# Driverless pallet stacker, laser-guided, with a tiller for hand driving

## Who and why
Small warehouses and factories order from our catalogue. They move pallets between floor and low racking, and can't rebuild their aisles. Their staff must be able to take over by hand.

## Targets
- 200 trucks a year, at a works cost of €16,000 or less
- Rated load 1400 kg, centred 600 mm from the fork heel
- Fork height 2700 mm or more; lifts the rated load at 80 mm/s or faster
- Travels laden at 1.1 m/s or faster, and stops within 0.8 m
- At most 2500 mm long, 1050 wide and 2900 high with forks down, aerial included
- At most 1250 kg with battery
- 24 V, for the chargers that buyers own; at most 5 kW of installed motor power
- 4 hours' work per charge: driving half the time, 12 full lifts an hour
- One person changes the battery without a hoist
- Navigation looks over obstacles 2.2 m high with forks down

## Must fit
- Pallets of 800 x 1200 mm to EN 13698-1, entered from the 800 end: two openings 227.5 wide beside a 145 middle block, 100 high, open to the floor

## Environment and standards
- Dry, level concrete indoors, 5 to 40 °C
- ISO 3691-4 for driverless trucks
- ISO 22915-4 for stability: 3.5% side slope with the rated load at full height

## Our shop
A mid-sized vehicle builder: machining, sheet and plate work, welding, painting and assembly. Regular suppliers cover castings, forgings, plastics, rubber, extrusions, springs, gears, hydraulics, printed parts and electronics.

---

## Legs, because the truck is too light to balance the load
The rated load weighs 13.7 kN. On a counterbalanced truck the front wheels stand just behind the heel, so the load acts about 0.7 m ahead of them: 980 kg·m. With forks of 1150 mm, the length limit leaves 1.35 m of body. Even 1250 kg at its middle, 0.575 m behind those wheels, gives only 720 kg·m, so it tips.

The pallet is open to the floor, so legs can run under the forks. The load rollers stand 690 mm ahead of the heel, beyond the load's centre. Each fork is 180 wide and straddles a leg of 120 x 60. Over both forks it is 570, which leaves 15 mm to the openings' outer sides. Lowered, the fork tops lie at 90.

The rollers carry 93% of the load and about a third of the truck: (1307 + 367) / 4 = 420 kg each, against a rating of 600. Each pair rocks on a pin, so that both rollers carry on an uneven joint.

## High forks, low doorway
A single-stage mast must reach about 400 mm over the forks to hold the upper carriage rollers. At 2700 that makes 3100, which is over the height limit. I take two stages: two rams lift the inner mast by 1455, and leaf chains double this to 2910. Forks run from 90 to 3000.

Long lifting screws would need their own brake and fall protection. Plain rams with a bought pump pack suit the cost aim better: a check valve holds the load, and each ram has a hose-burst valve. Taking 115 kg for the carriage and 125 for the inner mast, the rams push with (2 x 1515 + 125) x 9.81 = 31 kN. Two rods of 35 have 1924 mm², so the oil stands at 16 MPa, under the 20 MPa relief. At 7 l/min the forks rise at 121 mm/s. The top shelf guides the ram barrels; the free rod of 1680 mm then buckles at about 53 kN, against 17.3 per ram at 18 MPa.

## Where the mast's moment goes
About the rams the load makes 13.7 kN x 0.822 m = 11.3 kN·m. The inner mast's rollers, 320 apart, take 17.6 kN each. Eight M16 bolts in two rows 625 apart pass the moment to the rear wall as a couple of 18 kN. Shelves of 20 mm plate stiffen the bolted hoops round the rams.

Each fork has two S355 ribs, 20 thick and 55 deep, that turn up the carriage face in one piece. Alone they would see 6.87 kN x 600 / 20,170 mm³ = 204 MPa at the heel; the top plate between them helps.

## One wheel drives and steers
Two fixed drive wheels could steer by their speed difference, but need two motors, gearboxes and brakes. The cost aim decides for one steered wheel with two sprung castors.

The 1.5 kW motor gives 5 N·m. Through 28:1 at 90% that is 126 N·m, or 1.1 kN at the 230 mm wheel. Rolling 2500 kg at 2% takes 0.49 kN. At 3000 rpm the truck does 1.29 m/s. The 16 N·m brake holds 3.9 kN at the tyre, which slows the laden truck at 1.56 m/s².

The gearbox bears 11 kN. Turning the wheel on the spot under that load takes about 0.7 x 11 kN x 75 / 4 = 144 N·m. A 400 W servo gives 1.27 N·m; 35:1 planetary and 123:20 spur teeth make 230 N·m after losses, at 84°/s. A crossed roller ring takes thrust and tilting in one bearing. It hangs under a 20 mm plate on two upright webs.

The castors give 4 mm on springs preloaded to 1000 N, so that the drive wheel keeps its grip, and then stand on rigid stops. Beside them the skirt ends 130 over the floor, which alone would let a foot under the wheels. So each castor's fork carries a steel band round its wheel, 4 thick, that reaches down to 20 and turns with it.

## A battery that rolls out sideways
Half-time driving takes about 450 W, twelve lifts an hour 300 W and the controls 130 W. A 24 V, 225 Ah lead-acid battery gives 4.3 kWh at 80% discharge, or 4.9 hours. Set crosswise, its 645 mm fits between side plates 784 apart and keeps the body short. It weighs 195 kg, so it rolls on two tracks onto a trolley, once the left rail and a screwed hatch are off.

## A tiller in front of a control box
The box stands on the mast at 1288 to 1668, where its screen is easy to read. The tiller's head, 456 wide, would strike it in a turn. Moving the box higher would put the screen out of comfortable reach, so I limit the swing: a slanting ring lifts a tappet that bars an eccentric on the arm. The arm swings 28° when upright, and fully from 58° down. Pitch and swing command the truck only through sensors, and a torsion spring centres the swing.

## Seeing, touching, stopping
The navigation laser looks out at 2500 and higher, from two posts on the fixed mast. Three protective scanners at the rails' ends watch the floor. A bumper with 60 mm of travel backs them up at creep speed only, since from 1.29 m/s the brake alone takes 1.29² / (2 x 1.56) = 0.53 m; its two springs hold it out with 0.75 N/mm x 73 mm x 2 = 110 N. Two contactors in series cut all drives, and brake and lowering valve then close.

## Processes for 200 a year
- Chassis, mast and forks are mostly laser-cut S355 plate, sawn tube and rolled mast section, welded. Bearing seats are milled, reamed or turned.
- The larger pins and axles are turned from C45; gears are hobbed from 42CrMo4.
- The dished cover would need a very large injection mould. Vacuum-formed ABS needs one tool, 3° of draft and generous radii, and serves the cost aim.
- The tiller head has ribs, screw bosses and closed grips, so it is injection-moulded in PA6-GF30. The tiller base is investment-cast A356.
- Wheels, gearbox, slewing ring, rams, pump pack and most electronics are bought; two small circuit boards are our own design.

## Hose and cables
One DN8 hose runs under the battery to a tee at the mast's foot, and steel pipes go on to the rams. Two spring reels feed the carriage's sensors. A hollow shaft leads the tiller's cables down, and a loop serves the turning motor.

## Building and servicing it
The chassis is welded and painted, and gets its idle wheels and bumper. The drive unit is built on its plate and lowered in, followed by pump pack, power panel and tiller bearing. The outer mast is bolted on; inner mast and carriage go in together from above. Then come battery, rails, control box, tiller and sensor frame. Cover and battery lid go on last; the cover draws off forward past the tiller.

## Check against the brief
- Load: to be tested; load rollers and rams hold it by calculation when it is centred, and the forks' 204 MPa stays under the 345 at which 20 mm S355 yields. With the load 100 mm to one side, a load roller bears about 590 kg, which is close to its 600, and one fork's ribs alone see 204 x 295 / 195 = 309 MPa. Fatigue at the heels isn't shown and has to be worked out, and the rollers checked again with the weighed truck; either may have to grow.
- Fork height: met, 3000. Lift speed: 121 mm/s at nominal flow; laden, to be tested.
- Speed: met drive end first, 1.29 m/s. Stopping: 0.7 m estimated, to be tested. It needs 3.9 kN of grip from the drive wheel, which carries only about 6 kN laden, and less when the truck brakes forks first; there it may slide. So the controls hold every run forks first to 0.3 m/s, by hand too; stopping within 0.8 m then takes only 0.3² / (2 x 0.8) = 0.06 m/s², but set-downs get slower; whether buyers can work with that has still to be asked.
- Size: met, 2207 x 940 x 2613 with aerial. Mass: about 1100 kg, to be weighed.
- Supply: met, 24 V and 4.9 kW. Running time: 4.9 h estimated, to be tested.
- Battery change: to be tested with one person. Rail and hatch must be unscrewed, and the buyer needs a roller trolley, which isn't part of the truck.
- View: met for height with forks down, but the radio always hides about 30° of the circle. Once the inner mast has risen about 415, it blocks part of the view over the forks. How the truck keeps its bearings with these gaps has to be worked out.
- Pallet: met for size, with 10 mm over the lowered forks and 15 beside them; driverless entry with so little room is to be tested.
- Stability: tipping estimated at 6% side slope without mast flex; to be tested. ISO 3691-4: missed as drawn, since it asks for people detection in the direction of travel and a load hides most of the path beyond the forks, and since nothing stops the forks before they touch someone over the legs. Its other demands and the temperature range: to be tested.
- Cost: not costed; parts and hours must be priced against the €16,000. One drive wheel, plain rams and the formed cover serve it.

Two needs are missed, and must be met before release. A load hides most of the path beyond the forks from the one scanner at that end; that path needs people detection of its own, which adds cost. Where its sensors can look past a pallet, both low and raised, has to be worked out. The forks close to 4 mm over the legs, where only a pressure switch stops the lowering; it must stop before anyone is touched, which adds cost too. What senses a hand or foot there, and still lets a pallet down, has to be worked out.

Weak spots: the upright tiller steers little, and must come 58° down to steer fully; and the head's buttons stand slightly proud, where a knock can press them, so they must be set deeper in the shell. Play in the bumper guides and the winding of the centring spring are untested.

The model that follows has neither the people detection past a load nor the stop over the legs yet. Both are to be tested before release, and so are the castors' foot guards and, with a laden truck, the speed limit forks first.

design.py (build123d, millimetres) builds the pieces and their assembly, and ends with product, the parts list, where each made piece names the folder of its shop programs. Its other words: bodies: what moves as one, the first standing still; joins: how the copies of a body hold; joints: a tree, each at 0 in the pose drawn; stops: copies that meet at the end of a range; loops: pins that close a linkage; couples: gears, screws, belts and cables; followers: pushed along until they touch; rolls: how it runs on the floor; springs: their two ends; cables: drawn only; order: each copy with the way it comes from, and how far; show: about six seconds of the product at work; along: threaded on before the wire is fixed; carries: the load of its use; yearly: how many are made in a year; spec: the ratings, loads, sizes and flows of such a product; drives: what moves each axis; tools: tool points with their payload. Part 1 of 6:

FILE: design.py
import math
from functools import cache

from build123d import *

# Laser-guided tiller stacker, 1400 kg. The drive end points to -y, the forks to +y; heights count from the floor.
# The free cut edges of plates and sheets are broken 0.3 by hand before coating

TOP, SIDE, FRONT = Plane.XY, Plane.YZ, Plane.XZ
X, Y, Z = Vector(1, 0, 0), Vector(0, 1, 0), Vector(0, 0, 1)
BOTH = (1, -1)
CLEAR = {3: 3.4, 4: 4.5, 5: 5.5, 6: 6.6, 8: 9, 10: 11, 12: 13.5, 16: 17.5}  # ISO 273 clearance holes
PITCH = {3: 0.5, 4: 0.7, 5: 0.8, 6: 1, 8: 1.25, 10: 1.5, 12: 1.75, 16: 2}  # ISO 261 coarse threads
KEEPER_T, PIN_THREAD = 4, 16  # the M8 in a pin's end
DOWEL_HOLE = {6: 5.98, 8: 7.98, 12: 11.98}  # reamed under size for ISO 2338 m6 dowels
PANEL_HOLE = 22.5  # IEC 60947-5-1, for 22 mm controls


def sin(degrees):
    return math.sin(math.radians(degrees))


def cos(degrees):
    return math.cos(math.radians(degrees))


def tan(degrees):
    return math.tan(math.radians(degrees))


def pair(u, v):
    """Two places, left and right."""
    return [(u, v), (-u, v)]


def grid(du, dv, u=0, v=0):
    """Four places, du and dv to each side of (u, v)."""
    return [(u + a * du, v + b * dv) for a in BOTH for b in BOTH]


def ring(r, angles, u=0, v=0):
    """Places on a circle about (u, v)."""
    return [(u + r * cos(a), v + r * sin(a)) for a in angles]


def shifted(places, u, v):
    return [(a + u, b + v) for a, b in places]


# ---- Chassis
HALF = 400  # half the body's width
LOW = 30  # ground clearance of the plates
SIDE_T, WALL_T, REAR_T = 8, 10, 15
INSIDE = HALF - SIDE_T
BULK_Y = 18  # front face of the bulkhead
BAY_Y = BULK_Y + WALL_T
MAST_FACE = 255  # back of the rear wall, front of the mast hoops
REAR_Y = MAST_FACE - REAR_T
SIDE_TOP, BULK_TOP = 838, 854
GUARD_Y, GUARD_TOP = 445, 750  # the side plates run on beside the mast
LEG_X, LEG_W, LEG_H, LEG_WALL, LEG_R = 195, 120, 60, 8, 12
LEG_TOP, LEG_END, LEG_CAP_T = 78, 1327, 8
FLOOR_TOP = LEG_TOP + WALL_T
FOOT_T = 15
FOOT_TOP = LEG_TOP + FOOT_T
SKIRT_T, SKIRT_LOW, SKIRT_TOP, SKIRT_STEP = 6, 130, 283, 100
DECK_Z, DECK_HOLE, DECK_GAP = 150, 320, 300
DECK_TOP = DECK_Z + WALL_T
HOSE_SLOT, RISER_WAY = ((-214, -176), (-56, 40)), (-190, -12)  # ways for hose and cables
WEB_X, WEB_T, WEB_FRONT = 240, 25, -255
HOSE_X, HOSE_Y, HOSE_Z, HOSE_D, HOSE_BEND = -90, -40, 44, 15, 85  # the lift hose, DN8 after EN 857 2SC, runs under the battery
TEE_X, PORT_THREAD, ELBOW_DROP, ELBOW_TAIL = -50, 12, 26, 40  # its fittings, M18 x 1.5 after ISO 8434-1
POWER_WAY, HARNESS_WAY, HARNESS_EXIT, WAY_D = (255, 812), (-150, 730), (-180, 705), 44

# ---- Plan of cover and skirt
NOSE_Y, NOSE_R, NOSE_ANGLE, CORNER_R, DRAFT = -343, 1000, 14, 95, 3
COVER_LOW, SEAM_Y, COVER_WALL, CREST_R = 285, 16, 3.2, 22
COVER_ROWS = [(70, 863, 863, 861), (-30, 857, 857, 855), (-110, 845, 847, 845), (-185, 809, 820, 829), (-265, 766, 784, 802), (-370, 731, 745, 757)]  # y; height in the middle, at 210 and at 420 to the side
COVER_STEP = 210  # between those heights
STEP_R, STEP_TOP, STEP_EDGE, STEP_COVE, STEP_LEAN = 116, 857, 11, 8, 8  # the round step under the tiller
COLLAR_D, COLLAR_TOP, COLLAR_SEAM, COVER_HOLE = 164, 886, (3, 1), 122
LUG_HEIGHTS, LUG_X, LUG_T, LUG_W, LUG_LEG = (340, 785), 378, 3, 40, 45  # pegs below, screws above
STRIP_T, STRIP_LIP, STRIP_HOLES = 4, 66, pair(40, 834)  # fills the slot behind the tiller
STOP_AT, KEY_AT = (172, -28), (-85, -22)

# ---- Load rollers and castors
ROCKER_Y, ROLLER_D, ROLLER_W, ROLLER_PITCH = 1210, 80, 80, 105
ROLLER_Z = ROLLER_D / 2
ROCKER_T, ROCKER_X, AXLE_D, AXLE_END_D, ROCKER_END = 6, 41, 20, 16, LEG_W / 2 + 0.3
ROCKER_STOP, ROCKER_SLOT, STOP_PIN_D = 21, 12.4, 8
ROCKER_SWING = math.degrees(2 * math.asin((ROCKER_SLOT - STOP_PIN_D) / 4 / ROCKER_STOP))
WINDOW_W, WINDOW_L, WINDOW_R = 96, 204, 9
CASTOR_X, CASTOR_Y, CASTOR_D, CASTOR_W, CASTOR_TRAIL = 315, -195, 115, 55, 35
CASTOR_HOLES = grid(50, 30)
CASTOR_GUARD, CASTOR_GUARD_T = (20, 55), 4  # a band round each wheel keeps feet out, and turns with it
# The castors give a little, so that the drive wheel keeps its load, and then stand on rigid stops: 1400 kg at full height tips the truck at 6% of side slope (ISO 22915-4 asks 3.5)
CASTOR_TRAVEL, CASTOR_CROWN, CASTOR_STEM, CASTOR_TOWER, CASTOR_SPRING = 4, 10, 30, 62, (198, 278)

# ---- Drive and steering unit
STEER_Y, WHEEL_D, WHEEL_W = -145, 230, 75
WHEEL_Z = WHEEL_D / 2
WHEEL_HOLES = ring(40, range(90, 450, 72), 0, WHEEL_Z)
HELICAL, BEVEL, LAY_X = 3.5, 8, 72
MODULE, GEAR_TEETH, PINION_TEETH, BACKLASH, PLANETARY = 2.5, 123, 20, 0.2, 35
PINION_X = MODULE * (GEAR_TEETH + PINION_TEETH) / 2
GEAR_Z, GEAR_W, GEAR_HUB, GEAR_PILOT, GEAR_BORE, PINION_W, PINION_BORE, KEY_W = 282, 20, 4, 6, 100, 24, 20, 6
RING_BORE, RING_D, RING_H, RING_SPLIT, RING_SINK = 160, 295, 35, 226, (17.5, 10.8)  # crossed roller ring RU228: twelve counterbored holes of 11 in each ring
RING_Z = GEAR_Z + GEAR_W + GEAR_HUB
RING_TOP = RING_Z + RING_H
RING_INNER_R, RING_OUTER_R = 92, 135
RING_INNER_HOLES, RING_OUTER_HOLES = ring(RING_INNER_R, range(30, 390, 60)), ring(RING_OUTER_R, range(15, 375, 30))
DOG_HOLES, SLEEVE_HOLES = RING_INNER_HOLES[2:4], ring(RING_OUTER_R, (67.5, -67.5))
PLATE_T, PLATE_PILOT, PLATE_BORE, REDUCER_PILOT = 20, 3, 236, 60
PLATE_Z = RING_TOP - PLATE_PILOT
PLATE_TOP = PLATE_Z + PLATE_T
PLATE_BOLT_YS = (-225, -120, -15)
PLATE_HOLES = [(s * WEB_X, y - STEER_Y) for s in BOTH for y in PLATE_BOLT_YS]
REDUCER_HOLES, HOLD_DOWN_HOLES = grid(34, 34, PINION_X), pair(195, -95) + pair(125, 140)
FLANGE_TOP, MOTOR_TOP, BRAKE_TOP, ENCODER_TOP = RING_TOP + 30, 545, 590, 622
BRAKE_HOLES, RELEASE_SCREWS, ENCODER_HOLES = ring(54, (60, 180, 300)), ring(50, (30, 210)), ring(34, (90, 270))
DOG_T, DOG_REACH, DOG_W, SLEEVE_D, SLEEVE_H = 8, 155, 50, 20, 25
ZERO_X, ZERO_T, ZERO_HOLE, ZERO_HOLES = -172, 3, 12.5, [(-22, 12), (-22, -12)]
ZERO_Z = FLANGE_TOP + DOG_T / 2

# ---- Mast
CHANNEL_D, CHANNEL_W, CHANNEL_T = 120, 45, 15
MAST_Y = 395
MAST_FRONT, MAST_BACK = MAST_Y - CHANNEL_D / 2, MAST_Y + CHANNEL_D / 2
OUTER_X, INNER_X, CHEEK_X = 340, 290, 240  # outer faces of the webs and of the carriage's cheeks
OUTER_TOP, INNER_TOP = 1975, 2045
STROKE, MAST_UP = 1455, 365
HOOP_T, HOOP_H, HOOP_R, HOOP_END = 10, 70, 16, 445
HOOP_BACK = MAST_FACE + HOOP_T
FOOT_HOOP, BAY_HOOP, BOX_HOOP, TOP_HOOP = 115, 740, 1200, 1740  # lower edges
MAST_BOLT_XS, MAST_BOLT_Z = (-240, -110, 110, 240), 25
MAST_BOLTS = [(x, z + MAST_BOLT_Z) for z in (FOOT_HOOP, BAY_HOOP) for x in MAST_BOLT_XS]
TIE_Z, TIE_H, TIE_T, TIE_HALF = 110, 70, 12, INNER_X - CHANNEL_W  # lies flush between the inner channels' front flanges
FINGER_GAP = 25  # ISO 13854; the tie keeps it from all that it passes
SHELF_T, SHELF_EDGE, ANCHOR_EDGE, SHELF_EAR = 20, MAST_FRONT - FINGER_GAP - 2, 320, 268  # the shelves carry the mast's moment round the rams to the bolts
SHELF_WAY, SHELF_WAY_AT = (34, 15), (205, 292)  # for the cables
BAR_X, BAR_W = 220, 40  # the uprights behind the control box
RAM_X, RAM_Y, RAM_D, ROD_D, RAM_TOP, RAM_SPIGOT, PORT_Z = 300, 298, 50, 35, 1820, 25, 118
RAM_GUIDE, RAM_WAY, RAM_SCREW_WAY = RAM_D + 1, RAM_D + 6, 21  # foot and top shelf place a ram; the other holes leave it free
CROSSHEAD_T, APRON_T, APRON_H, APRON_R = 20, 8, 80, 12
MAST_ROLLER_ZS, CARRIAGE_ROLLER_ZS = (150, 470), (160, 490)
STUB_D, STUB_HOLE, STUB_COLLAR, STUB_STEP, STUB_SEAT, MAST_ROLLER_D = 30, 25, 44, 5, 20, 89.6
CHAIN_X, SHEAVE_Y, SHEAVE_Z, CHAIN_R, CHAIN_D = 160, 358, 1973, 60, 14  # the crosshead, 10 over the flanges, keeps a slack chain on its sheave
SHEAVE_W, SHEAVE_PIN_D, SHEAVE_LUG_T, SHEAVE_LUG_R = 40, 30, 12, 32
WIRE_AT, WIRE_HOLES, WIRE_BRACKET_Y, WIRE_BRACKET_T = (10, 285), pair(30, 1015), 300, 4  # 959 to 2414 of the wire's 3000 are drawn out
ENCODER_Y, ENCODER_ZS = WIRE_BRACKET_Y - 27, (868, 898, 962, 998, 1060, 1068)  # from below: plug, can, flange, drum housing, wire outlet
ENCODER_SOCKET, WIRE_FOOT_HOLES, WIRE_FOOT_THREAD = 8, pair(24, 280), 12  # the socket is an M12 x 1 after IEC 61076-2-101
LIMIT_HOLES, LIMIT_D, LOW_LIMIT, HIGH_LIMIT = [(0, 12), (0, -12)], 41, (50, 138), (BAR_X, 1585)  # they slow the lift before each end
REEL_D, REEL_W, REEL_CORE, REEL_HOLES, REEL_OUTLET = 230, 40, 80, [(-135, 18), (-135, -18)], (25, 0)
LEFT_REEL, RIGHT_REEL = (252, 806), (360, 590)

# ---- Carriage and forks, lowered; for open pallets of 800 x 1200 (EN 13698-1)
FORK_TOP, FORK_W, FORK_L, FORK_H, FORK_T, FORK_RIB_T, FORK_NOSE = 90, 180, 1150, 55, 8, 20, 115
FACE_Y, FACE_T, FACE_HALF, FACE_TOP = 460, 25, 300, 258
FACE_FRONT = FACE_Y + FACE_T
SHANK_D, HEEL_R = 35, 25  # each rib turns up the face as a shank; 1400 kg at 600 bends the heels to 170 MPa
HEEL_Y = FACE_FRONT + SHANK_D
RIB_IN, RIB_L = FORK_W / 2 - FORK_RIB_T, FORK_L - FORK_NOSE - 20
CHEEK_T, CHEEK_FRONT, BACKREST_Z, BACKREST_H = 15, 350, 478, 70
CHEEK_LOW, CHEEK_TOP = FOOT_TOP + 25, INNER_TOP - STROKE - 30  # the rams end the lift both ways, with the cheeks clear of foot plate and crosshead; the chains are set to hold the forks 4 over the legs
ANCHOR_Z, ANCHOR_T, ANCHOR_FRONT, ANCHOR_STUD = 135, 20, 388, 50
LOAD_SENSORS, LOAD_SENSOR_L, LOAD_SENSOR_GAP = [(-28, 227), (-70, 190)], 70, 2
FLAP_Z, FLAP_BACK, FLAP_LOW, FLAP_T, FLAP_SWING, FLAP_PIN_D = 290, 15, 100, 2, 14, 8  # a pallet pushes this flap onto the load sensors
FLAP_Y, FLAP_HALF = HEEL_Y - FLAP_BACK, LEG_X - FORK_W / 2 - 1
FLAP_SPRING_AT, FLAP_STUD_Z, FLAP_WIRE, FLAP_SPRING_D, FLAP_COILS, FLAP_SPRING_FREE, FLAP_SPRING_L = (40, 240), -49, 1.2, 14, 8, 62, 43.2
CABLE_ARM_Z, CABLE_ARM_T, CABLE_ARM_H, CLIP_Y, CLIP_L, CLIP_BEND = 225, 4, 30, 500, 32, 12  # takes the reel's pull
GROOVE_X = HALF + REEL_W / 2
CLIP_X = GROOVE_X - 2 - CLIP_L  # the cables leave the clip's trumpet in the plane of the reel's groove
TIP_Y, TIP_HOLES, GUARD_L, GUARD_H, GUARD_X, GUARD_ANGLE = HEEL_Y + FORK_L - 50, pair(12, 0), 120, 20, 80, 21
CONDUIT_D, CONDUIT_WALL, CONDUIT_START = 8, 1.5, -8  # takes the tip sensor's cable along the outer rib
CONDUIT_X, CONDUIT_Z = LEG_X + RIB_IN - CONDUIT_D / 2, FORK_TOP - FORK_T - CONDUIT_D / 2

# ---- Bumper and side rails
BUMPER_Y, BUMPER_Z, BUMPER_H, BUMPER_D, BUMPER_WALL, BUMPER_R = -537, 108, 70, 20, 2, 3
BUMPER_FRONT, BUMPER_FACET, BUMPER_RETURN, BUMPER_ANGLE = 588, 194, 112, 40  # along the middle of the tube
BUMPER_TRAVEL, GUIDE_X, GUIDE_Y, GUIDE_L, GUIDE_W, GUIDE_LOW = 60, 170, -310, 150, 45, 85
GUIDE_ROD, GUIDE_BUSH, GUIDE_BUSH_L, GUIDE_HOLES = 22, 25, 20, [(0, 16), (0, GUIDE_L - 16)]  # wrapped bushes after ISO 3547
BUMPER_BACK = BUMPER_Y + BUMPER_D
EYE_T, EYE_W, EYE_L, EYE_GAP, EYE_PIN, EYE_PIN_D, EYE_PLAY, EYE_SLOT = 6, 40, 30, GUIDE_ROD + 0.4, 16, 8, 0.5, 20  # the lugs that pin the bumper to its rods
SPRING_WIRE, SPRING_D, SPRING_COILS, SPRING_FREE, SPRING_FITTED = 2.5, 30, 22, 250, GUIDE_Y - BUMPER_BACK - EYE_L
SWITCH_Y, SWITCH_THREAD, SWITCH_HOLE, SWITCH_HEX, SWITCH_H, PLUNGER_D, PLUNGER_TOP = 60, 14, 30, 18, 50, 8, 40  # a switch stands in the top of each guide
NOTCH_DEEP, NOTCH_ANGLE, NOTCH_R = 3, 30, 10  # its plunger rests in a notch of the rod, and any knock forces it up and its contacts open
RAIL_W, RAIL_H, RAIL_WALL, RAIL_R, RAIL_Z, RAIL_FRONT, RAIL_BACK = 70, 35, 3, 5, 166, -165, 405
RAIL_SCREW_YS, RAIL_WAY_Y, RAIL_WAY_D, SHOE_PLUG, SHOE_REACH, SHOE_T, SHOE_SCREW = (60, 350), -95, 20, 30, 70, 6, 16
SHOE_PLAY = 0.6  # beside and over the shoe's plug, for the scatter of tube and print
SCANNER_OUT, SCANNER_HOLES = 40, pair(18, 0)
RAIL_X, SCANNER_Y, SCANNER_Z = HALF + RAIL_W / 2, RAIL_FRONT - SCANNER_OUT, RAIL_Z - RAIL_H / 2 + SHOE_T
LEAD_Y, LEAD_Z, LEAD_WAY = -190, 170, 12  # a front scanner's way through the skirt

# ---- Tiller; arm and head count from the pitch pin
PIVOT_BACK, PIVOT_Z, PIVOT_D = 50, 1000, 16
BASE_D, BASE_LOW, BASE_FLOOR, EAR_R, EAR_IN, EAR_OUT, BASE_SEAT, BASE_SET_Z, BASE_SCOOP = 128, 890, 945, 45, 40, 54, 38, 915, 25
CORE_HUB, CORE_RIM, CORE_DEEP, CORE_R, CORE_RIB, CORE_WEB = 40, 112, 43, 4, 22, 14  # the drum is cored from below, between ribs for set screws and tappet and a web for the pin
ARM_W, ARM_WALL, ARM_R, ARM_LOW, ARM_TOP, FORK_PLATE_T, FORK_PLATE_HALF, FORK_PLATE_TOP = 60, 3, 6, 82, 255, 8, 27, 108
ANCHOR_D = 12
ANCHOR_PIN = (-25, -FORK_PLATE_HALF - ANCHOR_D / 2)  # gas spring anchor and stop
GAS_PIN, GAS_EYE = (16, 225), 10
TILLER_DROP = 90  # the arm plate's front edge then lies on the anchor pin
PITCH_SCREW, PITCH_TAB, PITCH_SET, PITCH_COLLAR_R = (0, 27), 3, 13.5, 13  # the angle sensor that brakes the truck at both ends
BUSH_D, BUSH_BORE, BUSH_FLANGE, PIVOT_RUN = 20, PIVOT_D, 28, PIVOT_D - 0.08  # pressing the bushes in takes up 0.03 of the play
END_PLAY = 0.8  # of the arm between the ears, which stay as cast
HEAD_W, HEAD_WALL, MOULD_DRAFT, END_DRAFT = 110, 3, 1.5, 3  # the ends lean more, since the mould's halves shut on each other in their openings
ROOT_R, RIB_R, LOOP_ROOT_R = HEAD_WALL / 2, 1, 2  # where walls meet, at the ribs, and where the loops leave the head
HEAD_ROWS = [(112, 74, 12), (235, 78, 14), (300, 90, 20), (400, 100, 24), (455, 98, 24)]  # height, depth, corner radius
HEAD_TOP = HEAD_ROWS[-1][0]
BODY_SCREWS, LOOP_SCREWS, HEAD_SEAT, HEAD_PILOT = pair(41, 135) + pair(41, 192) + pair(36, 287) + pair(36, 436), pair(213, 375) + pair(125, 300), 3, 11.5
HEAD_RIBS = (163, GAS_PIN[1] - 7.2, GAS_PIN[1] + 7.2)
LOOP_HALF, LOOP_TOP, LOOP_BAR, LOOP_WINDOW, LOOP_ROOT, LOOP_T = 228, 451, 30, 333, 238, 28
THROTTLE_AT, THROTTLE_SWING, WING_IN, WING_OUT, WING_HALF = (34, 412), 15, 57, 86, 45
THROTTLE_HEX, THROTTLE_SOCKET, THROTTLE_HOLE, THROTTLE_END = 6, 6.2, 7.5, WING_OUT - 6  # the shaft is glued in the sockets of wings and sensor
THROTTLE_HOLES, BUTTONS, BUTTON_SEAT, BUTTON_PAD = pair(10, 434), [(-20, 380), (0, 380), (20, 380)], 48.5, 45
BELLY_PIVOT, BELLY_SWING, BELLY_PIN_D, BELLY_PIN_HOLE, BELLY_PIN_L = (-24, 418), 5, 8, 7.9, 108  # the pad is hinged low at the front, so that a push from any side between ahead and above trips it
BELLY_LUG_X, BELLY_LUG_T, BELLY_LUG_R, BELLY_RIB, RIB_DRAFT = 21, 3, 8, (2.5, 16), 0.5
BELLY_STEM, BELLY_TIP, BELLY_TRAVEL = 8, 462, 2.5  # its switch, which opens at 1.2
BELLY_ROWS = [(461, 111, 101, 34), (482, 107, 96, 38), (505, 94, 82, 36), (519, 66, 56, 26), (524, 36, 30, 14)]  # height, width, depth, corner radius
TILLER_BOARD, TILLER_BOARD_Z, TILLER_BOARD_Y, TILLER_BOARD_HOLES, BOARD_T = (64, 60), 335, 30, grid(27, 25), 1.6
TILLER_INLET, TILLER_SOCKETS = (0, -20), [(-14, 21), (0, 21), (14, 21), (-14, -20)]
SHELF_Z, TILLER_SHELF_T, TILLER_SHELF_HALF, GUSSET_X, GUSSET_H = 730, 12, 85, 68, 80
BRACKET_Y, BRACKET_HOLES = BULK_Y - WALL_T, grid(42, 24, 0, SHELF_Z - 44)
HOUSING_Z, HOUSING_TOP, HOUSING_D, HOUSING_FLANGE, HOUSING_HOLES = SHELF_Z + TILLER_SHELF_T, 848, 72, 100, ring(42.5, (60, 120, 240, 300))
SHAFT_D, SHAFT_BORE, SHAFT_LOW, BEARING_D, BEARING_W = 25, 14, 674, 47, 12  # 6005 bearings
SWING, SWING_PIN_D, SWING_STOP_R, SWING_ARM, SENSOR_ARM = 90, 12, 68, 20, 48
SWING_COLLAR_Z, SWING_COLLAR_T, SWING_COLLAR_D, DOG_HOLE, DOG_POINT = 709, 20, 50, 7, 5
SWING_SET_Z = SWING_COLLAR_Z + SWING_COLLAR_T / 2
HUB_COLLAR_R, HUB_SET_Z = 19, 679
SWING_STOPS = ring(SWING_STOP_R, [-90 + s * (SWING + math.degrees(math.asin((SWING_PIN_D + SWING_ARM) / 2 / SWING_STOP_R))) for s in BOTH])
CENTRING_WIRE, CENTRING_R, CENTRING_TURNS, CENTRING_PITCH, CENTRING_KNEE, CENTRING_REACH, CENTRING_FREE = 4, 21, 8, 4.2, 8, 46, 60  # centres the swing with 2.7 to 6.7 N m, also with the arm resting on the tappet
CENTRING_PIN_D, CENTRING_PIN_SEAT, FIXED_PIN, SWUNG_PIN = 6, 17, (0, -30), (0, -40)  # its legs straddle a pin of the housing and one of the base
CENTRING_PIN_L, FIXED_PIN_SEAT = 55, 15  # each pin reaches past both legs, wherever the spring sits between housing and base
# The swing lifts a tappet on a slanting ring, whose rim is bare and greased, and an eccentric on the arm bars the tappet, so that the head never meets the screen:
# the tiller swings 28 degrees when upright, 69 at 30 down, and all the way from 58 down
SWING_CAM_D, SWING_CAM_WALL, SWING_CAM_Z, SWING_CAM_SLOPE = 114.3, 6, 873, 13
TAPPET_R, TAPPET_ANGLE, TAPPET_D, TAPPET_L, TAPPET_HEAD, TAPPET_HEAD_T = 54, 75, 12, 108, 30, 8
TAPPET_AT, TAPPET_LIFT = ring(TAPPET_R, [TAPPET_ANGLE])[0], TAPPET_R * tan(SWING_CAM_SLOPE)
ECCENTRIC_D, ECCENTRIC_T, ECCENTRIC_AT = 60, 20, (13, 0)

# ---- Battery bay and power section
BATTERY, BATTERY_RIM = (645, 196, 570), 45  # charged through its plug and topped up under the lid; it rolls out to the left onto a trolley, with that rail and the hatch off
BATTERY_Y = BAY_Y + 2  # it runs clear of the screws that end in the bulkhead
BATTERY_MID = BATTERY_Y + BATTERY[1] / 2
TRACK_L, TRACK_W, TRACK_H, TRACK_T, TRACK_ROLLER_D, TRACK_PITCH, TRACK_YS = 740, 40, 24, 3, 20, 50, (BATTERY_MID - 66, BATTERY_MID + 66)
TRACK_HOLES = pair(325, 0) + pair(75, 0)
TRACK_SCREWS, BATTERY_Z = [p for y in TRACK_YS for p in shifted(TRACK_HOLES, 0, y)], FLOOR_TOP + TRACK_H
POLE_Y, POLE_H = 50, 21
POLE_TOP = BATTERY_Z + BATTERY[2] - BATTERY_RIM + POLE_H
HATCH_TOP, HATCH_GAP, HATCH_R, HATCH_LAP, HATCH_SCREWS = 695, 0.5, 30, 12, [(y, 54) for y in (55, 134, 213)]
HATCH_BAR_T, HATCH_BAR_END = 20, 420  # the bar runs on under the foot plate and closes the frame round the hatch
BATTERY_STOP_Z, BATTERY_PLAY = 135, 1.5
PLUG_AT, PLUG_HOLES, PLUG_T, PLUG_END, PLUG_POLE = (20, 765), [(0, 15), (0, -15)], 33, (-135, 63), 17.5
LID_T, LID_HALF, LID_BACK, LID_DEEP, LID_OPEN = 2, 390, REAR_Y - 2, 30, 80
HINGE_X, HINGE_AXIS, HINGE_PITCH, HINGE_LID_Y, HINGE_WALL_Z = 215, (250, 860), 18, 226, 826
LID_SCREWS, WALL_SCREWS = ([(s * HINGE_X + u, v) for s in BOTH for u, v in pair(HINGE_PITCH, at)] for at in (HINGE_LID_Y, HINGE_WALL_Z))
PACK_X, PACK_Y, PACK_Z, PACK_HOLES, PUMP_HOLES, PACK_FLANGE = -295, -78, 600, grid(74, 22), grid(48, 48), 12
TANK_XS, TANK_YS, TANK_ZS, TANK_WALL, FILLER_AT = (-77, 77), (-147, 86), (-225, -35), 3, (-35, -117)  # 4.8 l of oil; the rams take 2.8, and 30 mm stay over the strainer
PACK_SIDE, PACK_PORT, PRESSURE_Y = 60, 80, PACK_Y - 35
PANEL_T, PANEL_X, PANEL_Z = 10, (100, 362), (380, 785)
PANEL_HOLES = [(x, z) for x in (PANEL_X[0] + 12, PANEL_X[1] - 12) for z in (PANEL_Z[0] + 12, PANEL_Z[1] - 12)]
PANEL_FACE = BULK_Y - PANEL_T
CONTROLLER_AT, CONTROLLER_HOLES = (225, 590), grid(82, 62)
CONTROLLER_STUDS = [(x, 45) for x in range(-60, 61, 24)]  # U, V, W, pump, plus, minus
SERVO_AT, SERVO_HOLES = (250, 455), pair(70, 0)
CONTACTORS, CONTACTOR_HOLES, CONTACTOR_STUDS = [(200, 725), (135, 725)], [(0, 38), (0, -38)], pair(14, 10)
FUSES_AT, FUSE_HOLES, FUSE_XS, FUSE_STUD = (295, 725), [(0, 42), (0, -42)], (-43, -18, 7, 29), 22  # main, traction, pump, steering
SWITCHGEAR_HOLES = shifted(SERVO_HOLES, *SERVO_AT) + shifted(FUSE_HOLES, *FUSES_AT) + [p for at in CONTACTORS for p in shifted(CONTACTOR_HOLES, *at)]
JUNCTION_AT, JUNCTION, JUNCTION_HOLES = (-125, 510), (120, 30, 180), [(0, 56), (0, -56)]
SOCKET_PITCH, SOCKET_H, HARNESS_XS, HARNESS_H = 28, 12, (-36, 0, 36), 18  # M12 sockets in its front, M23 on its top
SOCKETS = [(SOCKET_PITCH * (column - 1.5), SOCKET_PITCH * (2.5 - row)) for row in range(6) for column in range(4)]
HORN_AT = (0, 600)

# ---- Control box
BOX_HALF, BOX_Y, BOX_LOW, BOX_TOP, BOX_T, BOX_CHAMFER, BOX_R = 330, 55, 1288, 1668, 2, 34, 8
BOX_SEAM, BOX_WING, BACK_T, BOX_LIP = 156, 325, 4, 24
BACK_Y = MAST_FACE - BACK_T
BOX_MID = (BOX_LOW + BOX_TOP) / 2
DOOR_HALF, DOOR_H, DOOR_GAP, DOOR_LIP, DOOR_PIVOT, DOOR_LUG_T = 235, 331, (3, 2), 32, (222, 71), 6
DOOR_PLAY = 0.5  # over each bush's flange, for the coat and the scatter of folds and welds
SCREEN_Z, SCREEN, SCREEN_CUT, SCREEN_HOLES = 1481, (292, 205), (262, 180), grid(139, 70)
LATCH_AT, LATCH_HOLES = (-191, 1476), [(0, 32), (0, -32)]
CAM_T, CAM_REACH, LATCH_GRIP, DOOR_STOP_T = 3, 62, 12.5, 10
DOOR_CONTROLS = [(-85, 1346), (30, 1346)]
FAN_AT, FAN_HOLES, FAN_CUT = (204, 1585), grid(35.75, 35.75), 74  # 80 mm fan
BLIND_WAY, SIDE_SEAM, SIDE_SEAM_W = 32, [(315, 1648), (212, 1648), (212, 1630)], 3  # in the left side: a plugged hole across from the fan, and a seam over it
GLANDS = [(x, 150) for x in (-262, -226, -190, -154, -118, 190, 226, 262)]
GREEN_AT, TOP_WAYS, LAMP_X = (0, 115), pair(70, 170), 168
LAMP_Z = TOP_HOOP + HOOP_H / 2 - 2
BACK_SCREWS, BOX_SCREWS = grid(130, 176, 0, BOX_MID), grid(BAR_X, 145, 0, BOX_MID)
COMPUTER_AT, COMPUTER_HOLES = (-105, 1560), grid(88, 45)
IO_BOARD, IO_BOARD_AT, IO_BOARD_HOLES, STANDOFF_H = (140, 90), (110, 1560), grid(65, 40) + [(0, 40), (0, -40)], 10
IO_INLET, IO_SENSORS, IO_OUTLETS = (-42, -36), (22, -36), [(x, 36) for x in (-48, -16, 16, 48)]
DIN_Z, DIN_L, DIN_SCREWS = 1400, 600, pair(260, 1400) + [(0, 1400)]  # top-hat rail, EN 60715
DIN_UNITS = {"Converter": (-205, 60, 105, 96), "Safety controller": (-95, 135, 110, 96), "Network switch": (0, 32, 90, 96), "Terminal row": (160, 260, 48, 68)}  # place, width, depth, height

# ---- Sensor frame
STRUT_W, STRUT_WALL, STRUT_L, STRUT_ANGLE, FOOT_PLATE_T = 25, 2.5, 300, 45, 8
STRUT_HOLES = grid(16, 16, 322, TOP_HOOP + 30)
STRUT_X = OUTER_X + HOOP_T + FOOT_PLATE_T + STRUT_W / 2
CROSSBAR_W, CROSSBAR_WALL, CROSSBAR_Y, CROSSBAR_Z, CROSSBAR_HALF = 40, 3, 66, 2045, 390
POST_X, POST_D, POST_WALL, POST_LOW = 130, 40, 2, 1835
CLAMP_W, CLAMP_D, CLAMP_H, CLAMP_GAP, CLAMP_BOLT = 84, 30, 40, 2, 31
CLAMP_HOLES, CROSSBAR_HOLE = [p for s in BOTH for p in shifted(pair(CLAMP_BOLT, 0), s * POST_X, 0)], 14
POST_Y = CROSSBAR_Y - CROSSBAR_W / 2 - CLAMP_D
PLATFORM_Z, PLATFORM_T, PLATFORM_HALF, PLATFORM_BACK = 2360, 8, 190, 72
POST_FLANGE_D, POST_FLANGE_T, POST_FLANGE_H, POST_HOLES = 90, 10, 34, ring(36, (90, 210, 330))
LASER_Y, LEVEL_D, LEVEL_Z, LEVEL_HOLES, LASER_HOLES = -72, 164, 2392, ring(70, (30, 150, 270)), ring(38, (90, 210, 330))
RADIO_AT, RADIO_HOLES = (62, 25), [(0, 18), (0, -18)]


# ---- Features that many pieces share

def level(view, at):
    """The plane of that view through a coordinate."""
    return view.offset(-at if view is FRONT else at)


def outline(corners):
    """A sketch through corners (u, v), or (u, v, radius) where they are rounded."""
    turn = sum(a[0] * b[1] - a[1] * b[0] for a, b in zip(corners, corners[1:] + corners[:1]))
    with BuildSketch() as sketch:
        Polygon(*[c[:2] for c in (corners if turn > 0 else corners[::-1])], align=None)
        for u, v, *r in corners:
            if r and r[0] > 0:
                fillet(sketch.vertices().sort_by_distance((u, v, 0))[0], r[0])
    return sketch.sketch


def mirrored(corners):
    """The right half of an outline, and its left half."""
    return corners + [(-u, *rest) for u, *rest in corners[::-1] if u]


def oblong(us, vs, r=0):
    """A rectangle between limits."""
    return outline([(us[0], vs[0], r), (us[1], vs[0], r), (us[1], vs[1], r), (us[0], vs[1], r)])


def about(middle, size):
    return middle - size / 2, middle + size / 2


def beside(path, gap):
    """The path that runs gap to the left of a path with rounded corners."""
    points, out = [Vector(p[0], p[1]) for p in path], []
    ways = [(b - a).normalized() for a, b in zip(points, points[1:])]
    for point, corner, a, b in zip(points, path, ways[:1] + ways, ways + ways[-1:]):
        moved = point + Z.cross(a + b) * (gap / (1 + a.dot(b)))
        out.append((moved.X, moved.Y, corner[2] - math.copysign(gap, a.cross(b).Z) if len(corner) > 2 else 0))
    return out


def folded(path, thickness):
    """The section of a bent sheet that lies to the left of a path."""
    return outline(path + beside(path, thickness)[::-1])


def pad(sketch, view, span, mode=Mode.ADD):
    """Extrudes a sketch of that view between two coordinates."""
    a, b = sorted(span)
    extrude(level(view, a) * sketch, b - a, dir=Y if view is FRONT else view.z_dir, mode=mode)


def pocket(sketch, view, span):
    pad(sketch, view, span, Mode.SUBTRACT)


def bosses(d, view, places, span, mode=Mode.ADD):
    with BuildSketch() as circles:
        with Locations(*places):
            Circle(d / 2)
    pad(circles.sketch, view, span, mode)


def holes(d, view, places, span):
    bosses(d, view, places, span, Mode.SUBTRACT)


def boss(d, span, view=TOP, at=(0, 0)):
    bosses(d, view, [at], span)


def bore(d, span, view=TOP, at=(0, 0)):
    holes(d, view, [at], span)


def block(xs, ys, zs, r=0, mode=Mode.ADD):
    pad(oblong(xs, ys, r), TOP, zs, mode)


def spin(profile, mode=Mode.ADD):
    """Revolves a profile of (radius, z) about z."""
    revolve(FRONT * outline(profile), Axis.Z, mode=mode)


def hexagon(across):
    with BuildSketch() as sketch:
        RegularPolygon(across / 2, 6, major_radius=False)
    return sketch.sketch


def box_tube(w, h, wall, r):
    with BuildSketch() as sketch:
        RectangleRounded(w, h, r)
        RectangleRounded(w - 2 * wall, h - 2 * wall, r - wall, mode=Mode.SUBTRACT)
    return sketch.sketch


def mitre(at, angle, keep):
    """Cuts a tube along x at a slant; keep is the side that stays."""
    split(bisect_by=Plane((at, 0, 0), z_dir=(keep * cos(angle), -keep * sin(angle), 0)))


def tapped(d, depth, at, way):
    """A blind thread from at along way, with its core hole and the drill's point."""
    core, end = round(d - PITCH[d], 1) / 2, depth + 3 * PITCH[d]
    drilled = outline([(0, 0), (d / 2, 0), (d / 2, depth), (core, depth), (core, end), (0, end + core * tan(31))])
    plane = Plane(at, z_dir=way)
    revolve(plane * (FRONT * drilled), Axis(at, way), mode=Mode.SUBTRACT)


def dowel_seat(d, depth, at, way):
    """A blind reamed hole, with the drill's point."""
    r = DOWEL_HOLE[d] / 2
    revolve(Plane(at, z_dir=way) * (FRONT * outline([(0, 0), (r, 0), (r, depth), (0, depth + r * tan(31))])), Axis(at, way), mode=Mode.SUBTRACT)


def chamfered(d, z0, z1, edge=1, bore_d=0):
    """The profile of a pin or sleeve with a lead-in at both ends."""
    return [(bore_d / 2, z0), (d / 2 - edge, z0), (d / 2, z0 + edge), (d / 2, z1 - edge), (d / 2 - edge, z1), (bore_d / 2, z1)]


def gear_outline(teeth):
    """Involute teeth of 20 degrees, with a tooth on +x."""
    pitch = MODULE * teeth / 2
    base, root, tip = pitch * cos(20), pitch - 1.25 * MODULE, pitch + MODULE
    involute = lambda r: math.degrees(math.sqrt((r / base) ** 2 - 1) - math.acos(base / r)) if r > base else 0
    half = lambda r: math.degrees((math.pi * MODULE - BACKLASH) / 4 / pitch) + involute(pitch) - involute(r)
    start, step, edges = max(base, root + 0.3 * MODULE), 360 / teeth, []
    foot = half(start) + math.degrees(0.18 * MODULE / root)
    for k in range(teeth):
        at = lambda r, a: (r * cos(k * step + a), r * sin(k * step + a))
        for s in BOTH:
            edges.append(Edge.make_three_point_arc(*(at(r, s * half(r)) for r in (start, (start + tip) / 2, tip))))
            edges.append(Edge.make_line(at(root, s * foot), at(start, s * half(start))))
        edges.append(Edge.make_three_point_arc(at(tip, -half(tip)), at(tip, 0), at(tip, half(tip))))
        edges.append(Edge.make_three_point_arc(at(root, foot), at(root, step / 2), at(root, step - foot)))
    return Face(Wire(edges))


# ---- Chassis: one weldment

def plan(inset=0.0, back=BULK_Y):
    """The outline of cover and skirt from above, from the left seam round the nose to the right seam."""
    apex = NOSE_Y - NOSE_R * (1 / cos(NOSE_ANGLE) - 1)
    corner = (HALF + (apex - BULK_Y) * tan(DRAFT)) / (1 - tan(NOSE_ANGLE) * tan(DRAFT))
    right = [(corner, apex + corner * tan(NOSE_ANGLE), CORNER_R), (HALF + (back - BULK_Y) * tan(DRAFT), back)]
    return beside([(-u, *rest) for u, *rest in right[::-1]] + [(0, apex, NOSE_R)] + right, inset)


def side_plate(reel, front, rail_ys):
    """front: its corners from under the mast's face forward."""
    with BuildPart() as part:
        pad(outline([(GUARD_Y, LOW, 25), (GUARD_Y, GUARD_TOP, 40), (MAST_FACE, SIDE_TOP, 30), (BULK_Y, SIDE_TOP)] + front[::-1]), SIDE, about(0, SIDE_T))
        holes(8, SIDE, [(y, RAIL_Z) for y in rail_ys] + shifted(REEL_HOLES, *reel), about(0, SIDE_T))
        holes(14.5, SIDE, shifted([REEL_OUTLET], *reel), about(0, SIDE_T))
    return part.part


def make_right_side_plate():
    return side_plate(RIGHT_REEL, [(BULK_Y, LOW)], RAIL_SCREW_YS)


def make_left_side_plate():
    return side_plate(LEFT_REEL, [(REAR_Y, LOW), (REAR_Y, HATCH_TOP, HATCH_R), (BULK_Y, HATCH_TOP)], RAIL_SCREW_YS[1:])


def make_battery_hatch():
    """Lies flush in the left side; it is screwed at its foot, and its lip tucks behind the side plate."""
    front, back, top = BULK_Y + HATCH_GAP, REAR_Y - HATCH_GAP, HATCH_TOP - HATCH_GAP
    with BuildPart() as part:
        pad(outline([(front, LOW), (back, LOW), (back, top, HATCH_R), (front, top)]), SIDE, about(0, SIDE_T))
        holes(CLEAR[8], SIDE, HATCH_SCREWS, about(0, SIDE_T))
        bore(8, about(0, SIDE_T), SIDE, (RAIL_SCREW_YS[0], RAIL_Z))
    return part.part


def make_hatch_lip():
    with BuildPart() as part:
        pad(oblong((BAY_Y + 15, REAR_Y - HATCH_R), (HATCH_TOP - 30, HATCH_TOP + HATCH_LAP), 5), SIDE, (0, SIDE_T))
    return part.part


def make_hatch_bar():
    with BuildPart() as part:
        pad(oblong((BAY_Y, HATCH_BAR_END), (LOW, LEG_TOP)), SIDE, (0, HATCH_BAR_T))
        holes(8, SIDE, HATCH_SCREWS, (0, HATCH_BAR_T))
    return part.part


def make_battery_stop():
    with BuildPart() as part:
        pad(outline([(INSIDE, -75), (INSIDE, 75), (BATTERY[0] / 2 + BATTERY_PLAY, 50, 8), (BATTERY[0] / 2 + BATTERY_PLAY, -50, 8)]), TOP, (0, WALL_T))
    return part.part


def make_bulkhead():
    through = (0, WALL_T)
    with BuildPart() as part:
        pad(oblong((-INSIDE, INSIDE), (LOW, BULK_TOP)), FRONT, through)
        pocket(oblong(about(HOSE_X, 40), (LOW - 15, HOSE_Z + 22), 12), FRONT, through)
        holes(WAY_D, FRONT, [POWER_WAY, HARNESS_WAY], through)
        holes(CLEAR[6], FRONT, [p for z in LUG_HEIGHTS for p in pair(LUG_X, z)], through)
        holes(8, FRONT, shifted(PACK_HOLES, PACK_X, PACK_Z), through)
        holes(10, FRONT, BRACKET_HOLES, through)
        holes(6, FRONT, PANEL_HOLES + [HORN_AT], through)
        holes(5, FRONT, shifted(PLUG_HOLES, *PLUG_AT) + shifted(JUNCTION_HOLES, *JUNCTION_AT) + STRIP_HOLES, through)
    return part.part


def make_rear_wall():
    through = (0, REAR_T)
    with BuildPart() as part:
        pad(oblong((-INSIDE, INSIDE), (LEG_TOP, SIDE_TOP)), FRONT, through)
        holes(CLEAR[16], FRONT, MAST_BOLTS, through)
        holes(WAY_D, FRONT, [HARNESS_EXIT], through)
        holes(5, FRONT, WALL_SCREWS, through)
        holes(14, FRONT, pair(LUG_X, LUG_HEIGHTS[1]), through)  # a straight driver reaches the cover's screws
    return part.part


def make_battery_floor():
    with BuildPart() as part:
        block((-INSIDE, INSIDE), (0, REAR_Y - BAY_Y), (0, WALL_T))
        holes(20, TOP, pair(355, (REAR_Y - BAY_Y) / 2), (0, WALL_T))  # drains
        holes(6, TOP, shifted(TRACK_SCREWS, 0, -BAY_Y), (0, WALL_T))
    return part.part


def make_foot_plate():
    with BuildPart() as part:
        pad(outline(mirrored([(INSIDE, MAST_FACE), (INSIDE, GUARD_Y - 25), (OUTER_X + 15, MAST_BACK)])), TOP, (0, FOOT_T))
        holes(RAM_SPIGOT + 0.5, TOP, pair(RAM_X, RAM_Y), (0, FOOT_T))
        bore(18.5, (0, FOOT_T), at=(TEE_X, RAM_Y))
    return part.part


def skirt_x(y):
    """The outside of the skirt's straight side."""
    return HALF + (y - BULK_Y) * tan(DRAFT)


def skirt_seat(s, y, z):
    """A plane on the skirt's right side, or with -1 on its left."""
    return Plane((s * skirt_x(y), y, z), z_dir=(s * cos(DRAFT), -sin(DRAFT), 0))


def make_skirt():
    with BuildPart() as part:
        pad(folded(plan(back=BULK_Y - SKIRT_T * sin(DRAFT)), SKIRT_T), TOP, (LOW, SKIRT_TOP))
        step = [(HALF + 20 * cos(DRAFT) - SKIRT_STEP * sin(DRAFT), BULK_Y - 20 * sin(DRAFT) - SKIRT_STEP * cos(DRAFT))]
        step.insert(0, (step[0][0] - 60 * cos(DRAFT), step[0][1] + 60 * sin(DRAFT)))
        pocket(outline(mirrored(step + [(HALF + 20, NOSE_Y - 20)])), TOP, (LOW, SKIRT_LOW))  # room for the castors and the bumper's rods
        for s, y, d in ((1, RAIL_WAY_Y, RAIL_WAY_D), (1, LEAD_Y, LEAD_WAY), (-1, LEAD_Y, LEAD_WAY)):  # the scanners' cables
            with BuildSketch(skirt_seat(s, y, LEAD_Z)):
                Circle(d / 2)
            extrude(amount=-SKIRT_T, mode=Mode.SUBTRACT)
    return part.part


def make_scanner_shelf():
    """Welded to the skirt ahead of a rail, so that a front scanner keeps its aim when the rail comes off"""
    back, front, out = RAIL_FRONT - 6, RAIL_FRONT - SHOE_REACH, RAIL_X + RAIL_W / 2 - RAIL_R
    with BuildPart() as part:
        pad(outline([(skirt_x(back), back), (skirt_x(SCANNER_Y), SCANNER_Y), (2 * RAIL_X - out, front, 12), (out, front, 12), (out, back, 4)]), TOP, about(0, SHOE_T))
        holes(CLEAR[3], TOP, shifted(SCANNER_HOLES, RAIL_X, SCANNER_Y), about(0, SHOE_T))
    return part.part


def make_deck():
    through = (0, WALL_T)
    with BuildPart() as part:
        pad(outline(plan(SKIRT_T)), TOP, through)
        pocket(oblong((-HALF - 10, HALF + 10), (BULK_Y, BULK_Y + 10)), TOP, through)
        bore(DECK_HOLE, through, at=(0, STEER_Y))
        pocket(oblong(about(0, DECK_GAP), (STEER_Y, BULK_Y)), TOP, through)
        holes(SWITCH_HOLE, TOP, pair(GUIDE_X, GUIDE_Y + SWITCH_Y), through)
        holes(CASTOR_TOWER + 2, TOP, pair(CASTOR_X, CASTOR_Y), through)
        for s in BOTH:
            holes(10, TOP, shifted(CASTOR_HOLES, s * CASTOR_X, CASTOR_Y), through)
            holes(CLEAR[8], TOP, shifted(GUIDE_HOLES, s * GUIDE_X, GUIDE_Y), through)
    return part.part


def make_drive_web():
    with BuildPart() as part:
        pad(outline([(WEB_FRONT, DECK_TOP), (BULK_Y, DECK_TOP), (BULK_Y, PLATE_Z), (WEB_FRONT, PLATE_Z)]), SIDE, about(0, WEB_T))
        bore(70, about(0, WEB_T), SIDE, (-70, 230))
        for y in PLATE_BOLT_YS:
            tapped(12, 24, (0, y, PLATE_Z), -Z)
    return part.part


def make_leg():
    with BuildPart() as part:
        pad(box_tube(LEG_W, LEG_H, LEG_WALL, LEG_R), FRONT, (BAY_Y, LEG_END))
        block(about(0, WINDOW_W), about(ROCKER_Y, WINDOW_L), about(0, LEG_H), WINDOW_R, Mode.SUBTRACT)
        pin = ROLLER_Z - LEG_TOP + LEG_H / 2
        bore(AXLE_D, about(0, LEG_W), SIDE, (ROCKER_Y, pin))
        bore(DOWEL_HOLE[STOP_PIN_D], about(0, LEG_W), SIDE, (ROCKER_Y, pin + ROCKER_STOP))
    return part.part


def make_leg_cap():
    with BuildPart() as part:
        pad(oblong(about(0, LEG_W - 6), about(0, LEG_H - 6), LEG_R - 3), FRONT, (0, LEG_CAP_T))
    return part.part


def make_bracket_back():
    with BuildPart() as part:
        pad(oblong(about(0, 2 * TILLER_SHELF_HALF), (SHELF_Z - GUSSET_H - 5, HOUSING_Z), 3), FRONT, (0, WALL_T))
        holes(CLEAR[10], FRONT, BRACKET_HOLES, (0, TILLER_SHELF_T))
    return part.part

def make_tiller_shelf():
    through = (0, TILLER_SHELF_T)
    with BuildPart() as part:
        pad(outline(mirrored([(TILLER_SHELF_HALF, BRACKET_Y - STEER_Y), (TILLER_SHELF_HALF, -70, 50)])), TOP, through)
        bore(40, through)
        holes(6, TOP, HOUSING_HOLES, through)
        holes(DOWEL_HOLE[SWING_PIN_D], TOP, SWING_STOPS, through)
        bore(5, through, at=(0, SENSOR_ARM))
    return part.part


def make_shelf_gusset():
    with BuildPart() as part:
        pad(outline([(0, 0), (-95, 0), (-95, -12), (-15, -GUSSET_H), (0, -GUSSET_H)]), SIDE, about(0, SIDE_T))
    return part.part


def make_swing_cam():
    """A tube with a slanting rim, lowest at +x."""
    high = SWING_CAM_Z - HOUSING_Z
    with BuildPart() as part:
        boss(SWING_CAM_D, (0, 2 * high))
        bore(SWING_CAM_D - 2 * SWING_CAM_WALL, (0, 2 * high))
        split(bisect_by=Plane((0, 0, high), z_dir=(sin(SWING_CAM_SLOPE), 0, cos(SWING_CAM_SLOPE))), keep=Keep.BOTTOM)
    return part.part


# ---- Load roller rockers

AXLE_HALF = [(AXLE_D / 2 - 0.005, ROCKER_X - 0.5), (AXLE_D / 2 - 0.5, ROCKER_X), (AXLE_END_D / 2 + 0.015, ROCKER_X), (AXLE_END_D / 2 + 0.015, ROCKER_X + ROCKER_T - 0.5), (AXLE_END_D / 2 - 0.5, ROCKER_X + ROCKER_T), (0, ROCKER_X + ROCKER_T)]
ROLLER_AXLE = [(r, -z) for r, z in AXLE_HALF[::-1]] + AXLE_HALF  # g6 under the standing rings of the 6204 bearings; only its ends are pressed
ROCKER_PIN = [(0, -LEG_W / 2 - 3), (12, -LEG_W / 2 - 3), (13, -LEG_W / 2 - 2), (13, -LEG_W / 2), (AXLE_D / 2 - 0.025, -LEG_W / 2), (AXLE_D / 2 - 0.025, ROCKER_END - 1), (AXLE_D / 2 - 1, ROCKER_END), (0, ROCKER_END)]


def make_rocker_plate():
    end = ROLLER_PITCH / 2 + 22
    with BuildPart() as part:
        pad(outline(mirrored([(end, -19, 16), (end, 19, 16), (22, 19, 6), (14, 33, 6)])), SIDE, about(0, ROCKER_T))
        holes(AXLE_END_D, SIDE, pair(ROLLER_PITCH / 2, 0), about(0, ROCKER_T))
        bore(AXLE_D, about(0, ROCKER_T), SIDE)
        bore(ROCKER_SLOT, about(0, ROCKER_T), SIDE, (0, ROCKER_STOP))
    return part.part


def turned(profile):
    with BuildPart() as part:
        spin(profile)
    return part.part


def make_roller_axle():
    return turned(ROLLER_AXLE)


def make_rocker_pin():
    with BuildPart() as part:
        spin(ROCKER_PIN)
        tapped(8, PIN_THREAD, (0, 0, ROCKER_END), -Z)
    return part.part


# ---- Steering

GEAR_TIP, PINION_TIP = MODULE * (GEAR_TEETH + 2) / 2, MODULE * (PINION_TEETH + 2) / 2
GEAR_H, GEAR_SPIGOT = GEAR_W + GEAR_HUB + GEAR_PILOT, RING_BORE - 0.04  # the spigot centres gear and gearbox in the slewing ring
GEAR_BLANK = [(GEAR_BORE / 2 + 1, 0), (GEAR_TIP, 0), (GEAR_TIP, GEAR_W), (107, GEAR_W), (107, GEAR_W + GEAR_HUB), (GEAR_SPIGOT / 2, GEAR_W + GEAR_HUB), (GEAR_SPIGOT / 2, GEAR_H - 1), (GEAR_SPIGOT / 2 - 1, GEAR_H),
              (GEAR_BORE / 2, GEAR_H), (GEAR_BORE / 2, 1)]
PINION_BLANK = [(PINION_BORE / 2, 0), (PINION_TIP, 0), (PINION_TIP, PINION_W), (PINION_BORE / 2 + 0.5, PINION_W), (PINION_BORE / 2, PINION_W - 0.5)]
KEYWAY = PINION_BORE / 2 + 2.8  # DIN 6885, 6 x 6
STOP_SLEEVE = chamfered(SLEEVE_D, 0, SLEEVE_H, 0.5, CLEAR[10])


def make_drive_plate():
    through = (0, PLATE_T)
    with BuildPart() as part:
        pad(outline(mirrored([(WEB_X + 20, BULK_Y - 2 - STEER_Y, 8), (WEB_X + 20, -105, 20), (120, -162, 40)])), TOP, through)
        bore(PLATE_BORE, through)
        bore(RING_D + 0.1, (0, PLATE_PILOT))
        bore(REDUCER_PILOT + 0.1, through, at=(PINION_X, 0))
        holes(10, TOP, RING_OUTER_HOLES + SLEEVE_HOLES, through)
        holes(CLEAR[12], TOP, PLATE_HOLES, through)
        holes(6, TOP, REDUCER_HOLES, through)
        holes(CLEAR[5], TOP, HOLD_DOWN_HOLES, through)  # for the mill's table
        pocket(Pos(0, -STEER_Y) * oblong(*HOSE_SLOT, 12), TOP, through)
        holes(5, TOP, shifted(ZERO_HOLES, ZERO_X, 0), through)
    return part.part


def make_steering_gear():
    with BuildPart() as part:
        spin(GEAR_BLANK)
        pad(gear_outline(GEAR_TEETH), TOP, (-1, GEAR_H + 1), Mode.INTERSECT)
        holes(CLEAR[10], TOP, RING_INNER_HOLES, (0, GEAR_W + GEAR_HUB))
    return part.part


def make_steering_pinion():
    with BuildPart() as part:
        pad(gear_outline(PINION_TEETH), TOP, (0, PINION_W))
        spin([(0, 0), PINION_BLANK[0], *PINION_BLANK[:2:-1], (0, PINION_W)], Mode.SUBTRACT)
        pocket(oblong((0, KEYWAY), about(0, KEY_W)), TOP, (0, PINION_W))
    return part.part


def make_steering_dog():
    with BuildPart() as part:
        pad(outline([(-50, 66, 3), (-90, 66, 10), (-118, DOG_W / 2, 10), (-DOG_REACH, DOG_W / 2, 4), (-DOG_REACH, -DOG_W / 2, 4), (-118, -DOG_W / 2, 10), (-90, -66, 10), (-50, -66, 3)]), TOP, (0, DOG_T))
        bore(154, (0, DOG_T))
        holes(CLEAR[10], TOP, DOG_HOLES, (0, DOG_T))
    return part.part


def make_stop_sleeve():
    return turned(STOP_SLEEVE)


def make_zero_bracket():
    with BuildPart() as part:
        pad(folded([(-34, 0), (0, 0, 2 * ZERO_T), (0, ZERO_Z - PLATE_TOP + 15)], ZERO_T), FRONT, (-22, 22))
        holes(CLEAR[5], TOP, ZERO_HOLES, (0, ZERO_T))
        bore(ZERO_HOLE, (-ZERO_T, 0), SIDE, (0, ZERO_Z - PLATE_TOP))
    return part.part


# ---- Outer mast: one weldment, bolted to the rear wall

def channel():
    """The mast's section, its back on y = 0."""
    half = CHANNEL_D / 2
    return outline(mirrored([(half, 0), (half, CHANNEL_W), (half - CHANNEL_T, CHANNEL_W), (half - CHANNEL_T, CHANNEL_T)]))


def make_outer_channel():
    with BuildPart() as part:
        pad(channel(), TOP, (0, OUTER_TOP - FOOT_TOP))
    return part.part


def hoop(front=(), sides=()):
    """A flat bar bent round the rams; holes as (diameter, places) in its front and in both legs."""
    out, bend = OUTER_X + HOOP_T, HOOP_R + HOOP_T
    with BuildPart() as part:
        pad(folded([(-out, HOOP_END), (-out, MAST_FACE, bend), (out, MAST_FACE, bend), (out, HOOP_END)], HOOP_T), TOP, (0, HOOP_H))
        for d, places in front:
            holes(d, FRONT, places, (MAST_FACE, HOOP_BACK))
        for d, places in sides:
            holes(d, SIDE, places, (-out, out))
    return part.part


def make_foot_hoop():
    return hoop([(CLEAR[16], [(x, MAST_BOLT_Z) for x in MAST_BOLT_XS]), (4, shifted(LIMIT_HOLES, LOW_LIMIT[0], LOW_LIMIT[1] - FOOT_HOOP))])


def make_bay_hoop():
    return hoop([(CLEAR[16], [(x, MAST_BOLT_Z) for x in MAST_BOLT_XS])])


def make_box_hoop():
    return hoop()
